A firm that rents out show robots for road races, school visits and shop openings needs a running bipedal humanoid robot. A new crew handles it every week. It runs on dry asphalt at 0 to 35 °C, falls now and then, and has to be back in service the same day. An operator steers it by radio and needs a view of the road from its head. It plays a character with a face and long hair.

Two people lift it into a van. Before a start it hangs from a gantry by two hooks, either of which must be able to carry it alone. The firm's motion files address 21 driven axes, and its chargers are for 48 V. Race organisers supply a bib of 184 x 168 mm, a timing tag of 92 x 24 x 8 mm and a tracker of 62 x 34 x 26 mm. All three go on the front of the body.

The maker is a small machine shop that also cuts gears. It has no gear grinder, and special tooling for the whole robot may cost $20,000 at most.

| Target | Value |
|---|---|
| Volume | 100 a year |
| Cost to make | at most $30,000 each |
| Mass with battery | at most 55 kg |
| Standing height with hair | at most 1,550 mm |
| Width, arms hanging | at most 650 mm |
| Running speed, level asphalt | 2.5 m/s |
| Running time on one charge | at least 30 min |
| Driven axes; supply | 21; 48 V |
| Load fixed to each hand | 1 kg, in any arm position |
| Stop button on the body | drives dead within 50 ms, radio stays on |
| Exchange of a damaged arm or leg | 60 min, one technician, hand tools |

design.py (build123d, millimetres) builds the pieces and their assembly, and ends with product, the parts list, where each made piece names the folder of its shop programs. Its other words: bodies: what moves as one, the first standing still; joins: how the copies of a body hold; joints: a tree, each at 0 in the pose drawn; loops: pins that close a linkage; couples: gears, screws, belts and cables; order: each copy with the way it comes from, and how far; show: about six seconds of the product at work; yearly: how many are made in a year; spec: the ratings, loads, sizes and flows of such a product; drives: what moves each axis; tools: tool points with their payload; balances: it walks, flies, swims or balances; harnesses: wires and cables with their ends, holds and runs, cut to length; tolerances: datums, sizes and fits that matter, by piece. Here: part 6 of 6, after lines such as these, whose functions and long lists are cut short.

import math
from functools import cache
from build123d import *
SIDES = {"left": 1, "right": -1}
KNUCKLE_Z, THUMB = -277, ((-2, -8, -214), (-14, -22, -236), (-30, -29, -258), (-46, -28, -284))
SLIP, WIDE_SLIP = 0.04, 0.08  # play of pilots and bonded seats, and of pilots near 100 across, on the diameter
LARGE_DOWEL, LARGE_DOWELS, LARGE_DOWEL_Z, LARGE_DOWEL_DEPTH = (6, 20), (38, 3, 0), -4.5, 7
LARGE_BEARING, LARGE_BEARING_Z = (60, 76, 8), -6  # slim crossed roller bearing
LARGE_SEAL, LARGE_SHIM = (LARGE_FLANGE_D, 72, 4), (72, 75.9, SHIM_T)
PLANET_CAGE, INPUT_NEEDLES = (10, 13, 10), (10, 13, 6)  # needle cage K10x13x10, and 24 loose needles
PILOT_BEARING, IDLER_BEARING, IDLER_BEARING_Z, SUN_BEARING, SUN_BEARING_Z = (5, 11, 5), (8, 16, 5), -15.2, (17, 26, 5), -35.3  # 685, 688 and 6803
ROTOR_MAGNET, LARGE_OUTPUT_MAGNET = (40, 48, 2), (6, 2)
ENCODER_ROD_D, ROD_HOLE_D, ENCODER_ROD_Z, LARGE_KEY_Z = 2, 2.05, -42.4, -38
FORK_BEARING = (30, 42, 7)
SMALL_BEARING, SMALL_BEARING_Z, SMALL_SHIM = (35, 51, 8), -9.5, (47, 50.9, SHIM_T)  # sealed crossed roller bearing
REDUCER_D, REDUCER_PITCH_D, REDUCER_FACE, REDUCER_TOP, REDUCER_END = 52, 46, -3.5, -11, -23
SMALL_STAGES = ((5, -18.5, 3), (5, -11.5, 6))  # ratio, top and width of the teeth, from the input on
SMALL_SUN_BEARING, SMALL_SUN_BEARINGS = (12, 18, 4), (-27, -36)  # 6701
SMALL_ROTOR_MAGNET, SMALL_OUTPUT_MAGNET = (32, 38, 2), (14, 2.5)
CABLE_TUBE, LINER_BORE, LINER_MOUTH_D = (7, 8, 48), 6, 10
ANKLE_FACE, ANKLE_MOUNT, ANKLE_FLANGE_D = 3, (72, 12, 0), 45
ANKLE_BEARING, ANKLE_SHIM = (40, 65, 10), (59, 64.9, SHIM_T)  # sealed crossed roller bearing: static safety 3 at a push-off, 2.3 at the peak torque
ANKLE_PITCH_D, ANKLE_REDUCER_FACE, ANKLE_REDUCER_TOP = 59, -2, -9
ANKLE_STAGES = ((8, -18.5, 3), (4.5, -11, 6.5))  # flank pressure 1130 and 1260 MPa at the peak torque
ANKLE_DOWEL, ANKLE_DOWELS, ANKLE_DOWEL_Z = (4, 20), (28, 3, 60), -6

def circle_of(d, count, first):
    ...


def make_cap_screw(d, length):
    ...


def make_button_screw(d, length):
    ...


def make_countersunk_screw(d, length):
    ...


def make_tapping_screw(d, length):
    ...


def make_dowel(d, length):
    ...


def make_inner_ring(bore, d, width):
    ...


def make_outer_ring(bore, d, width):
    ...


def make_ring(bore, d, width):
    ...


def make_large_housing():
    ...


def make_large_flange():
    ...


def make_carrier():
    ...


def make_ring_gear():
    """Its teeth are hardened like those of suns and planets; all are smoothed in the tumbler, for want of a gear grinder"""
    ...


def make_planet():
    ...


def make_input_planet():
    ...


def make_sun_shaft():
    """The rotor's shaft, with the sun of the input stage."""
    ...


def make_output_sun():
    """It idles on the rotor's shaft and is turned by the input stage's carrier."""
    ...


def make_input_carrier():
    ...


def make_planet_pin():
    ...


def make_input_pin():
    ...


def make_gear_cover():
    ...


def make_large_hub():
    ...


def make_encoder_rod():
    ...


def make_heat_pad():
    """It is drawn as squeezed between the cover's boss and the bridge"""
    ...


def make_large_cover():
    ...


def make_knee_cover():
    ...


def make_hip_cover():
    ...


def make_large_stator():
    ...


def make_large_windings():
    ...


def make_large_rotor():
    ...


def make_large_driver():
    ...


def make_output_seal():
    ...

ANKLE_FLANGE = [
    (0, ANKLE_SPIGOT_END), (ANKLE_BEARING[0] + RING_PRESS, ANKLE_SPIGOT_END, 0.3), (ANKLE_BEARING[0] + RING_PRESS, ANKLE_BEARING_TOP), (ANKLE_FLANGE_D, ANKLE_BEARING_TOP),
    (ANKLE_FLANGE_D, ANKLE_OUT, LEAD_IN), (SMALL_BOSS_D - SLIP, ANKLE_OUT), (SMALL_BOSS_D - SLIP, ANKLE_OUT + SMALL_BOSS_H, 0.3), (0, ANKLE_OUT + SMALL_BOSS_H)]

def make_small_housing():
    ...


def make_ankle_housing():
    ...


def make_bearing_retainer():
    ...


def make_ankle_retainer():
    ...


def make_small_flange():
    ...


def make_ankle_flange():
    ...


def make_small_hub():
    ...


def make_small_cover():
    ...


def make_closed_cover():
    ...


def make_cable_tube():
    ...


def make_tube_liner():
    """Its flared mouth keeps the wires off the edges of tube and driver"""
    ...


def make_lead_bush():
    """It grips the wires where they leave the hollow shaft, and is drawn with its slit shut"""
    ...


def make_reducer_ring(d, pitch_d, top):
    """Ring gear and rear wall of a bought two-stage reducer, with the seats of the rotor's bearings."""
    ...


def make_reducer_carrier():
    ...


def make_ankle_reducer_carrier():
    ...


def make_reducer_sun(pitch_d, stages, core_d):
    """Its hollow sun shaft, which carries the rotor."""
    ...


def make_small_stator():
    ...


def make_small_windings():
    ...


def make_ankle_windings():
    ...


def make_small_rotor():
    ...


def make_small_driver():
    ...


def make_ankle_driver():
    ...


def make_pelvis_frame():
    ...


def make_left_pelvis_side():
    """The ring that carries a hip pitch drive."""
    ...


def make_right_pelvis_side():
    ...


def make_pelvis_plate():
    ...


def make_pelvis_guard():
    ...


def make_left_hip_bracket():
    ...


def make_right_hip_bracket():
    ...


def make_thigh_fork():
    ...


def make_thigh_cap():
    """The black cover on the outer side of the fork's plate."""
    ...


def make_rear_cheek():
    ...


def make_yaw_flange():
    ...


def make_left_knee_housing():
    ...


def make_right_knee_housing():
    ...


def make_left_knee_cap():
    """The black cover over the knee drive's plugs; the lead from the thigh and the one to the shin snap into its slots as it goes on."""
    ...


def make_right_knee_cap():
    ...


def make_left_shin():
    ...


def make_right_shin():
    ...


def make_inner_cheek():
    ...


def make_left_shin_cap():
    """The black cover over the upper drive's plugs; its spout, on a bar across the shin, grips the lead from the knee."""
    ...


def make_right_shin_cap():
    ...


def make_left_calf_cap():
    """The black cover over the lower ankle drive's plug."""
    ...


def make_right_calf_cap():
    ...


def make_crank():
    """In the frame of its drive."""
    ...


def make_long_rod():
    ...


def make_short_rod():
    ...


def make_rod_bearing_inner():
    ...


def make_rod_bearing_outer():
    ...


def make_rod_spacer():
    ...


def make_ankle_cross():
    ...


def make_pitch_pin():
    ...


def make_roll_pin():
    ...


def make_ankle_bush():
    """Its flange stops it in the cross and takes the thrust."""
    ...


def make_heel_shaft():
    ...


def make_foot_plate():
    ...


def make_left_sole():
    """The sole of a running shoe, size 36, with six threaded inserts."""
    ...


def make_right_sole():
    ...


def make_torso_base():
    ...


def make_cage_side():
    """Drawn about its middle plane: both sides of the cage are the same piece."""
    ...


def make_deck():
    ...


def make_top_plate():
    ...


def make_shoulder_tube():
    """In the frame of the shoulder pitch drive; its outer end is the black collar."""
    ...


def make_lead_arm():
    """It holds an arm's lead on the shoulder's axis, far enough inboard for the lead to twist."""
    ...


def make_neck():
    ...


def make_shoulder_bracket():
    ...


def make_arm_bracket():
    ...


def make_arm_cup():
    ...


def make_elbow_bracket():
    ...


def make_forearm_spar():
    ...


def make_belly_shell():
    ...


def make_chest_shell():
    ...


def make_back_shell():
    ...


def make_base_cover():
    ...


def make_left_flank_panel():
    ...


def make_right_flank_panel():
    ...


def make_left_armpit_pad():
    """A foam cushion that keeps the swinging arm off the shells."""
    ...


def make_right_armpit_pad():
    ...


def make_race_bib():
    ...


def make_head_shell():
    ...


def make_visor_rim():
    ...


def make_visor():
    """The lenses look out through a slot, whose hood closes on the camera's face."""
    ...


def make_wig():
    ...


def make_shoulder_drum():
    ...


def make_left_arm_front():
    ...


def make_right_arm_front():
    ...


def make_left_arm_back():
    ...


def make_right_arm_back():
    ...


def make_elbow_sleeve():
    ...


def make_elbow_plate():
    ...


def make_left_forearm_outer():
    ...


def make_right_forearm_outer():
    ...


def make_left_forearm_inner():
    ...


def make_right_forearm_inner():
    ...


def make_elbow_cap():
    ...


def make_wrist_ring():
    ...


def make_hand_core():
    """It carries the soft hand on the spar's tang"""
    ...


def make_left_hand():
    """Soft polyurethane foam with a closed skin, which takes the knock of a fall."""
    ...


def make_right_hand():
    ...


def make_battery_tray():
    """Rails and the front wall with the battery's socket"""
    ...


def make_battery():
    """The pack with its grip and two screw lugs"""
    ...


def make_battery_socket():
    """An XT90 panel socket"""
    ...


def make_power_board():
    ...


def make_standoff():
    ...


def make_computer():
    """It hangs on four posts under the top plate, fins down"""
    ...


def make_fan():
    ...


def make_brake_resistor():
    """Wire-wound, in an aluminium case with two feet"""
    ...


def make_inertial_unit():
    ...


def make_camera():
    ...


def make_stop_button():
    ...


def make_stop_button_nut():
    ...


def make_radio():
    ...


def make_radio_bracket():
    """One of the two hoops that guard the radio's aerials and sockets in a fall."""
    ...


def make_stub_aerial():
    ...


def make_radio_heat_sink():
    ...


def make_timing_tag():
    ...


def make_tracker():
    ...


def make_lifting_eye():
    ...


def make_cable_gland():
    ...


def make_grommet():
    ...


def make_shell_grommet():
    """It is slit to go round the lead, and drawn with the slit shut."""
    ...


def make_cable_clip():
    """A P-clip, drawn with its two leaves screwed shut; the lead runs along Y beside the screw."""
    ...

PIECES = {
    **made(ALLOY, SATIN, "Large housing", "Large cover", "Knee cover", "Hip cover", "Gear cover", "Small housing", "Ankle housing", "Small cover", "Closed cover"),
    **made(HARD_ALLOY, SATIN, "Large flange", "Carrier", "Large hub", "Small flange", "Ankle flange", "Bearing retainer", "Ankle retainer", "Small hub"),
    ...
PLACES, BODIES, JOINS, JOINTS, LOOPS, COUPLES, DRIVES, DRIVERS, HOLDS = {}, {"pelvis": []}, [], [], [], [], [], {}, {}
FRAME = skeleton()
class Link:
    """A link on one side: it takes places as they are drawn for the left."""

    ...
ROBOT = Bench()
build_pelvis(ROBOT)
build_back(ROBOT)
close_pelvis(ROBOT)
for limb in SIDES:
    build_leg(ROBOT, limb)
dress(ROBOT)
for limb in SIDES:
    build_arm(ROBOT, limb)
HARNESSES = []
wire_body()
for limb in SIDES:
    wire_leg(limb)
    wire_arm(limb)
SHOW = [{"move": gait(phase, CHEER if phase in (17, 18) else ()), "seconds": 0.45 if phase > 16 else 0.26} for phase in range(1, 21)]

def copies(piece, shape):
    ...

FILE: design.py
if __name__ == "__main__":
    assembly = Compound(children=[
        *copies("Pelvis frame", make_pelvis_frame()),  # Pelvis frame
        *copies("Torso base", make_torso_base()),  # Torso base
        *copies("Carrier", make_carrier()),  # Carrier
        *copies("Large output bearing inner", make_inner_ring(*LARGE_BEARING)),  # Large output bearing inner
        *copies("Large output bearing outer", make_outer_ring(*LARGE_BEARING)),  # Large output bearing outer
        *copies("Large flange", make_large_flange()),  # Large flange
        *copies("Large dowel", make_dowel(*LARGE_DOWEL)),  # Large dowel
        *copies("Large shim", make_ring(*LARGE_SHIM)),  # Large shim
        *copies("Pilot bearing inner", make_inner_ring(*PILOT_BEARING)),  # Pilot bearing inner
        *copies("Pilot bearing outer", make_outer_ring(*PILOT_BEARING)),  # Pilot bearing outer
        *copies("Planet pin", make_planet_pin()),  # Planet pin
        *copies("Planet needle cage", make_ring(PLANET_CAGE[0], PLANET_CAGE[1] - SLIP, PLANET_CAGE[2])),  # Planet needle cage
        *copies("Planet", make_planet()),  # Planet
        *copies("Input carrier", make_input_carrier()),  # Input carrier
        *copies("Input pin", make_input_pin()),  # Input pin
        *copies("Input needles", make_ring(INPUT_NEEDLES[0], INPUT_NEEDLES[1] - SLIP, INPUT_NEEDLES[2])),  # Input needles
        *copies("Input planet", make_input_planet()),  # Input planet
        *copies("Output sun", make_output_sun()),  # Output sun
        *copies("Idler bearing inner", make_inner_ring(*IDLER_BEARING)),  # Idler bearing inner
        *copies("Idler bearing outer", make_outer_ring(*IDLER_BEARING)),  # Idler bearing outer
        *copies("Large housing", make_large_housing()),  # Large housing
        *copies("Ring gear", make_ring_gear()),  # Ring gear
        *copies("Output seal", make_output_seal()),  # Output seal
        *copies("Sun shaft", make_sun_shaft()),  # Sun shaft
        *copies("Sun bearing inner", make_inner_ring(*SUN_BEARING)),  # Sun bearing inner
        *copies("Sun bearing outer", make_outer_ring(*SUN_BEARING)),  # Sun bearing outer
        *copies("Gear cover", make_gear_cover()),  # Gear cover
        *copies("Large stator", make_large_stator()),  # Large stator
        *copies("Large windings", make_large_windings()),  # Large windings
        *copies("Large hub", make_large_hub()),  # Large hub
        *copies("Large rotor", make_large_rotor()),  # Large rotor
        *copies("Rotor magnet", make_ring(*ROTOR_MAGNET)),  # Rotor magnet
        *copies("Encoder rod", make_encoder_rod()),  # Encoder rod
        *copies("Large output magnet", make_ring(ENCODER_ROD_D + SLIP, *LARGE_OUTPUT_MAGNET)),  # Large output magnet
        *copies("Large driver", make_large_driver()),  # Large driver
        *copies("Heat pad", make_heat_pad()),  # Heat pad
        *copies("Large cover", make_large_cover()),  # Large cover
        *copies("Deck", make_deck()),  # Deck
        *copies("Battery tray", make_battery_tray()),  # Battery tray
        *copies("Battery socket", make_battery_socket()),  # Battery socket
        *copies("Standoff", make_standoff()),  # Standoff
        *copies("Power board", make_power_board()),  # Power board
        *copies("Shoulder tube", make_shoulder_tube()),  # Shoulder tube
        *copies("Reducer carrier", make_reducer_carrier()),  # Reducer carrier
        *copies("Small output bearing inner", make_inner_ring(*SMALL_BEARING)),  # Small output bearing inner
        *copies("Small output bearing outer", make_outer_ring(*SMALL_BEARING)),  # Small output bearing outer
        *copies("Small flange", make_small_flange()),  # Small flange
        *copies("Cable tube", make_cable_tube()),  # Cable tube
        *copies("Reducer ring", make_reducer_ring(REDUCER_D, REDUCER_PITCH_D, REDUCER_TOP)),  # Reducer ring
        *copies("Small sun bearing inner", make_inner_ring(*SMALL_SUN_BEARING)),  # Small sun bearing inner
        *copies("Small sun bearing outer", make_outer_ring(*SMALL_SUN_BEARING)),  # Small sun bearing outer
        *copies("Reducer sun", make_reducer_sun(REDUCER_PITCH_D, SMALL_STAGES, CABLE_TUBE[1])),  # Reducer sun
        *copies("Small housing", make_small_housing()),  # Small housing
        *copies("Small shim", make_ring(*SMALL_SHIM)),  # Small shim
        *copies("Bearing retainer", make_bearing_retainer()),  # Bearing retainer
        *copies("Small stator", make_small_stator()),  # Small stator
        *copies("Small windings", make_small_windings()),  # Small windings
        *copies("Small hub", make_small_hub()),  # Small hub
        *copies("Small rotor", make_small_rotor()),  # Small rotor
        *copies("Small rotor magnet", make_ring(*SMALL_ROTOR_MAGNET)),  # Small rotor magnet
        *copies("Tube liner", make_tube_liner()),  # Tube liner
        *copies("Small output magnet", make_ring(CABLE_TUBE[1] + SLIP, *SMALL_OUTPUT_MAGNET)),  # Small output magnet
        *copies("Small driver", make_small_driver()),  # Small driver
        *copies("Small cover", make_small_cover()),  # Small cover
        *copies("Cage side", make_cage_side()),  # Cage side
        *copies("Grommet", make_grommet()),  # Grommet
        *copies("Fan", make_fan()),  # Fan
        *copies("Lead arm", make_lead_arm()),  # Lead arm
        *copies("Brake resistor", make_brake_resistor()),  # Brake resistor
        *copies("Shell grommet", make_shell_grommet()),  # Shell grommet
        *copies("Cable clip", make_cable_clip()),  # Cable clip
        *copies("Top plate", make_top_plate()),  # Top plate
        *copies("Neck", make_neck()),  # Neck
        *copies("Computer", make_computer()),  # Computer
        *copies("Left flank panel", make_left_flank_panel()),  # Left flank panel
        *copies("Right flank panel", make_right_flank_panel()),  # Right flank panel
        *copies("Base cover", make_base_cover()),  # Base cover
        *copies("Left pelvis side", make_left_pelvis_side()),  # Left pelvis side
        *copies("Right pelvis side", make_right_pelvis_side()),  # Right pelvis side
        *copies("Inertial unit", make_inertial_unit()),  # Inertial unit
        *copies("Pelvis plate", make_pelvis_plate()),  # Pelvis plate
        *copies("Cable gland", make_cable_gland()),  # Cable gland
        *copies("Pelvis guard", make_pelvis_guard()),  # Pelvis guard
        *copies("Back shell", make_back_shell()),  # Back shell
        *copies("Stop button", make_stop_button()),  # Stop button
        *copies("Stop button nut", make_stop_button_nut()),  # Stop button nut
        *copies("Radio", make_radio()),  # Radio
        *copies("Radio heat sink", make_radio_heat_sink()),  # Radio heat sink
        *copies("Stub aerial", make_stub_aerial()),  # Stub aerial
        *copies("Radio bracket", make_radio_bracket()),  # Radio bracket
        *copies("Left hip bracket", make_left_hip_bracket()),  # Left hip bracket
        *copies("Hip cover", make_hip_cover()),  # Hip cover
        *copies("Fork bearing inner", make_inner_ring(*FORK_BEARING)),  # Fork bearing inner
        *copies("Fork bearing outer", make_outer_ring(*FORK_BEARING)),  # Fork bearing outer
        *copies("Thigh fork", make_thigh_fork()),  # Thigh fork
        *copies("Thigh cap", make_thigh_cap()),  # Thigh cap
        *copies("Yaw flange", make_yaw_flange()),  # Yaw flange
        *copies("Left knee housing", make_left_knee_housing()),  # Left knee housing
        *copies("Knee cover", make_knee_cover()),  # Knee cover
        *copies("Rear cheek", make_rear_cheek()),  # Rear cheek
        *copies("Left shin", make_left_shin()),  # Left shin
        *copies("Foot plate", make_foot_plate()),  # Foot plate
        *copies("Left sole", make_left_sole()),  # Left sole
        *copies("Heel shaft", make_heel_shaft()),  # Heel shaft
        *copies("Ankle cross", make_ankle_cross()),  # Ankle cross
        *copies("Ankle bush", make_ankle_bush()),  # Ankle bush
        *copies("Roll pin", make_roll_pin()),  # Roll pin
        *copies("Pitch pin", make_pitch_pin()),  # Pitch pin
        *copies("Ankle reducer carrier", make_ankle_reducer_carrier()),  # Ankle reducer carrier
        *copies("Ankle output bearing inner", make_inner_ring(*ANKLE_BEARING)),  # Ankle output bearing inner
        *copies("Ankle output bearing outer", make_outer_ring(*ANKLE_BEARING)),  # Ankle output bearing outer
        *copies("Ankle dowel", make_dowel(*ANKLE_DOWEL)),  # Ankle dowel
        *copies("Ankle housing", make_ankle_housing()),  # Ankle housing
        *copies("Ankle shim", make_ring(*ANKLE_SHIM)),  # Ankle shim
        *copies("Ankle retainer", make_ankle_retainer()),  # Ankle retainer
        *copies("Ankle flange", make_ankle_flange()),  # Ankle flange
        *copies("Ankle reducer ring", make_reducer_ring(ANKLE_BEARING[1], ANKLE_PITCH_D, ANKLE_REDUCER_TOP)),  # Ankle reducer ring
        *copies("Ankle reducer sun", make_reducer_sun(ANKLE_PITCH_D, ANKLE_STAGES, ENCODER_ROD_D)),  # Ankle reducer sun
        *copies("Ankle stator", make_small_stator()),  # Ankle stator
        *copies("Ankle windings", make_ankle_windings()),  # Ankle windings
        *copies("Ankle rotor", make_small_rotor()),  # Ankle rotor
        *copies("Ankle driver", make_ankle_driver()),  # Ankle driver
        *copies("Crank", make_crank()),  # Crank
        *copies("Closed cover", make_closed_cover()),  # Closed cover
        *copies("Long rod", make_long_rod()),  # Long rod
        *copies("Rod bearing inner", make_rod_bearing_inner()),  # Rod bearing inner
        *copies("Rod bearing outer", make_rod_bearing_outer()),  # Rod bearing outer
        *copies("Rod spacer", make_rod_spacer()),  # Rod spacer
        *copies("Short rod", make_short_rod()),  # Short rod
        *copies("Left calf cap", make_left_calf_cap()),  # Left calf cap
        *copies("Inner cheek", make_inner_cheek()),  # Inner cheek
        *copies("Left knee cap", make_left_knee_cap()),  # Left knee cap
        *copies("Left shin cap", make_left_shin_cap()),  # Left shin cap
        *copies("Right hip bracket", make_right_hip_bracket()),  # Right hip bracket
        *copies("Right knee housing", make_right_knee_housing()),  # Right knee housing
        *copies("Right shin", make_right_shin()),  # Right shin
        *copies("Right sole", make_right_sole()),  # Right sole
        *copies("Right calf cap", make_right_calf_cap()),  # Right calf cap
        *copies("Right knee cap", make_right_knee_cap()),  # Right knee cap
        *copies("Right shin cap", make_right_shin_cap()),  # Right shin cap
        *copies("Head shell", make_head_shell()),  # Head shell
        *copies("Camera", make_camera()),  # Camera
        *copies("Belly shell", make_belly_shell()),  # Belly shell
        *copies("Chest shell", make_chest_shell()),  # Chest shell
        *copies("Left armpit pad", make_left_armpit_pad()),  # Left armpit pad
        *copies("Lifting eye", make_lifting_eye()),  # Lifting eye
        *copies("Right armpit pad", make_right_armpit_pad()),  # Right armpit pad
        *copies("Race bib", make_race_bib()),  # Race bib
        *copies("Timing tag", make_timing_tag()),  # Timing tag
        *copies("Tracker", make_tracker()),  # Tracker
        *copies("Battery", make_battery()),  # Battery
        *copies("Visor rim", make_visor_rim()),  # Visor rim
        *copies("Visor", make_visor()),  # Visor
        *copies("Wig", make_wig()),  # Wig
        *copies("Lead bush", make_lead_bush()),  # Lead bush
        *copies("Shoulder bracket", make_shoulder_bracket()),  # Shoulder bracket
        *copies("Shoulder drum", make_shoulder_drum()),  # Shoulder drum
        *copies("Arm cup", make_arm_cup()),  # Arm cup
        *copies("Arm bracket", make_arm_bracket()),  # Arm bracket
        *copies("Elbow bracket", make_elbow_bracket()),  # Elbow bracket
        *copies("Elbow sleeve", make_elbow_sleeve()),  # Elbow sleeve

        *copies("Elbow plate", make_elbow_plate()),  # Elbow plate
        *copies("Forearm spar", make_forearm_spar()),  # Forearm spar
        *copies("Left forearm outer", make_left_forearm_outer()),  # Left forearm outer
        *copies("Left forearm inner", make_left_forearm_inner()),  # Left forearm inner
        *copies("Elbow cap", make_elbow_cap()),  # Elbow cap
        *copies("Wrist ring", make_wrist_ring()),  # Wrist ring
        *copies("Hand core", make_hand_core()),  # Hand core
        *copies("Left hand", make_left_hand()),  # Left hand
        *copies("Left arm front", make_left_arm_front()),  # Left arm front
        *copies("Left arm back", make_left_arm_back()),  # Left arm back
        *copies("Right forearm outer", make_right_forearm_outer()),  # Right forearm outer
        *copies("Right forearm inner", make_right_forearm_inner()),  # Right forearm inner
        *copies("Right hand", make_right_hand()),  # Right hand
        *copies("Right arm front", make_right_arm_front()),  # Right arm front
        *copies("Right arm back", make_right_arm_back()),  # Right arm back
        *copies("Button screw M3x8", make_button_screw(3, 8)),  # Button screw M3x8
        *copies("Button screw M3x10", make_button_screw(3, 10)),  # Button screw M3x10
        *copies("Button screw M4x8", make_button_screw(4, 8)),  # Button screw M4x8
        *copies("Button screw M4x12", make_button_screw(4, 12)),  # Button screw M4x12
        *copies("Button screw M4x20", make_button_screw(4, 20)),  # Button screw M4x20
        *copies("Button screw M4x25", make_button_screw(4, 25)),  # Button screw M4x25
        *copies("Button screw M5x12", make_button_screw(5, 12)),  # Button screw M5x12
        *copies("Button screw M5x16", make_button_screw(5, 16)),  # Button screw M5x16
        *copies("Button screw M5x20", make_button_screw(5, 20)),  # Button screw M5x20
        *copies("Button screw M8x20", make_button_screw(8, 20)),  # Button screw M8x20
        *copies("Cap screw M2x8", make_cap_screw(2, 8)),  # Cap screw M2x8
        *copies("Cap screw M3x6", make_cap_screw(3, 6)),  # Cap screw M3x6
        *copies("Cap screw M3x10", make_cap_screw(3, 10)),  # Cap screw M3x10
        *copies("Cap screw M3x12", make_cap_screw(3, 12)),  # Cap screw M3x12
        *copies("Cap screw M3x16", make_cap_screw(3, 16)),  # Cap screw M3x16
        *copies("Cap screw M3x20", make_cap_screw(3, 20)),  # Cap screw M3x20
        *copies("Cap screw M4x10", make_cap_screw(4, 10)),  # Cap screw M4x10
        *copies("Cap screw M4x12", make_cap_screw(4, 12)),  # Cap screw M4x12
        *copies("Cap screw M4x16", make_cap_screw(4, 16)),  # Cap screw M4x16
        *copies("Cap screw M4x20", make_cap_screw(4, 20)),  # Cap screw M4x20
        *copies("Cap screw M4x40", make_cap_screw(4, 40)),  # Cap screw M4x40
        *copies("Cap screw M5x12", make_cap_screw(5, 12)),  # Cap screw M5x12
        *copies("Countersunk screw M2x6", make_countersunk_screw(2, 6)),  # Countersunk screw M2x6
        *copies("Countersunk screw M2x8", make_countersunk_screw(2, 8)),  # Countersunk screw M2x8
        *copies("Dowel 3x6", make_dowel(3, 6)),  # Dowel 3x6
        *copies("Dowel 3x8", make_dowel(3, 8)),  # Dowel 3x8
        *copies("Dowel 3x16", make_dowel(3, 16)),  # Dowel 3x16
        *copies("Dowel 3x20", make_dowel(3, 20)),  # Dowel 3x20
        *copies("Dowel 6x16", make_dowel(6, 16)),  # Dowel 6x16
        *copies("Tapping screw 2.2x6.5", make_tapping_screw(2.2, 6.5)),  # Tapping screw 2.2x6.5
        *copies("Tapping screw 2.9x9.5", make_tapping_screw(2.9, 9.5)),  # Tapping screw 2.9x9.5
        *copies("Tapping screw 2.9x22", make_tapping_screw(2.9, 22)),  # Tapping screw 2.9x22
    ])

STANDARDS = {"Cap screw": "ISO4762", "Button screw": "ISO7380", "Countersunk screw": "ISO10642", "Tapping screw": "TAPPING", "Dowel": "ISO2338"}
FASTENERS = {name: {"bought": f"{STANDARDS[name.rpartition(' ')[0]]} {name.split()[-1]}", "finish": "zinc steel"} for name in PLACES if name not in PIECES}

product = {
    "name": "Running humanoid robot",
    "yearly": 100,
    "pieces": {**PIECES, **FASTENERS},
    "bodies": BODIES,
    "joins": JOINS,
    "joints": JOINTS,
    "loops": LOOPS,
    "couples": COUPLES,
    "drives": DRIVES,
    "balances": True,
    "tools": [{"on": f"{hand.title()} hand-1", "at": Link("forearm", hand).at(-25, 0, KNUCKLE_Z), "payload_kg": 1} for hand in SIDES],
    "harnesses": HARNESSES,
    "tolerances": {
        "together": [["Large flange", "Carrier"]],  # their dowel holes are finished through both, screwed together
        "Ankle flange": {
            "general": "ISO 2768-fH",
            "datums": [[ANKLE_FLANGE_D / 2 - 1, 0, ANKLE_FLANGE[3][1]], [ANKLE_BEARING[0] / 2, 0, 0]],  # the bearing's shoulder and seat
            "features": [{"at": [x, y, ANKLE_FACE], "position": 0.02} for x, y in circle_of(*ANKLE_DOWELS)]}},
    "order": ROBOT.steps,
    "show": SHOW,
    "spec": {"grams": 44000, "volts": 48},
}
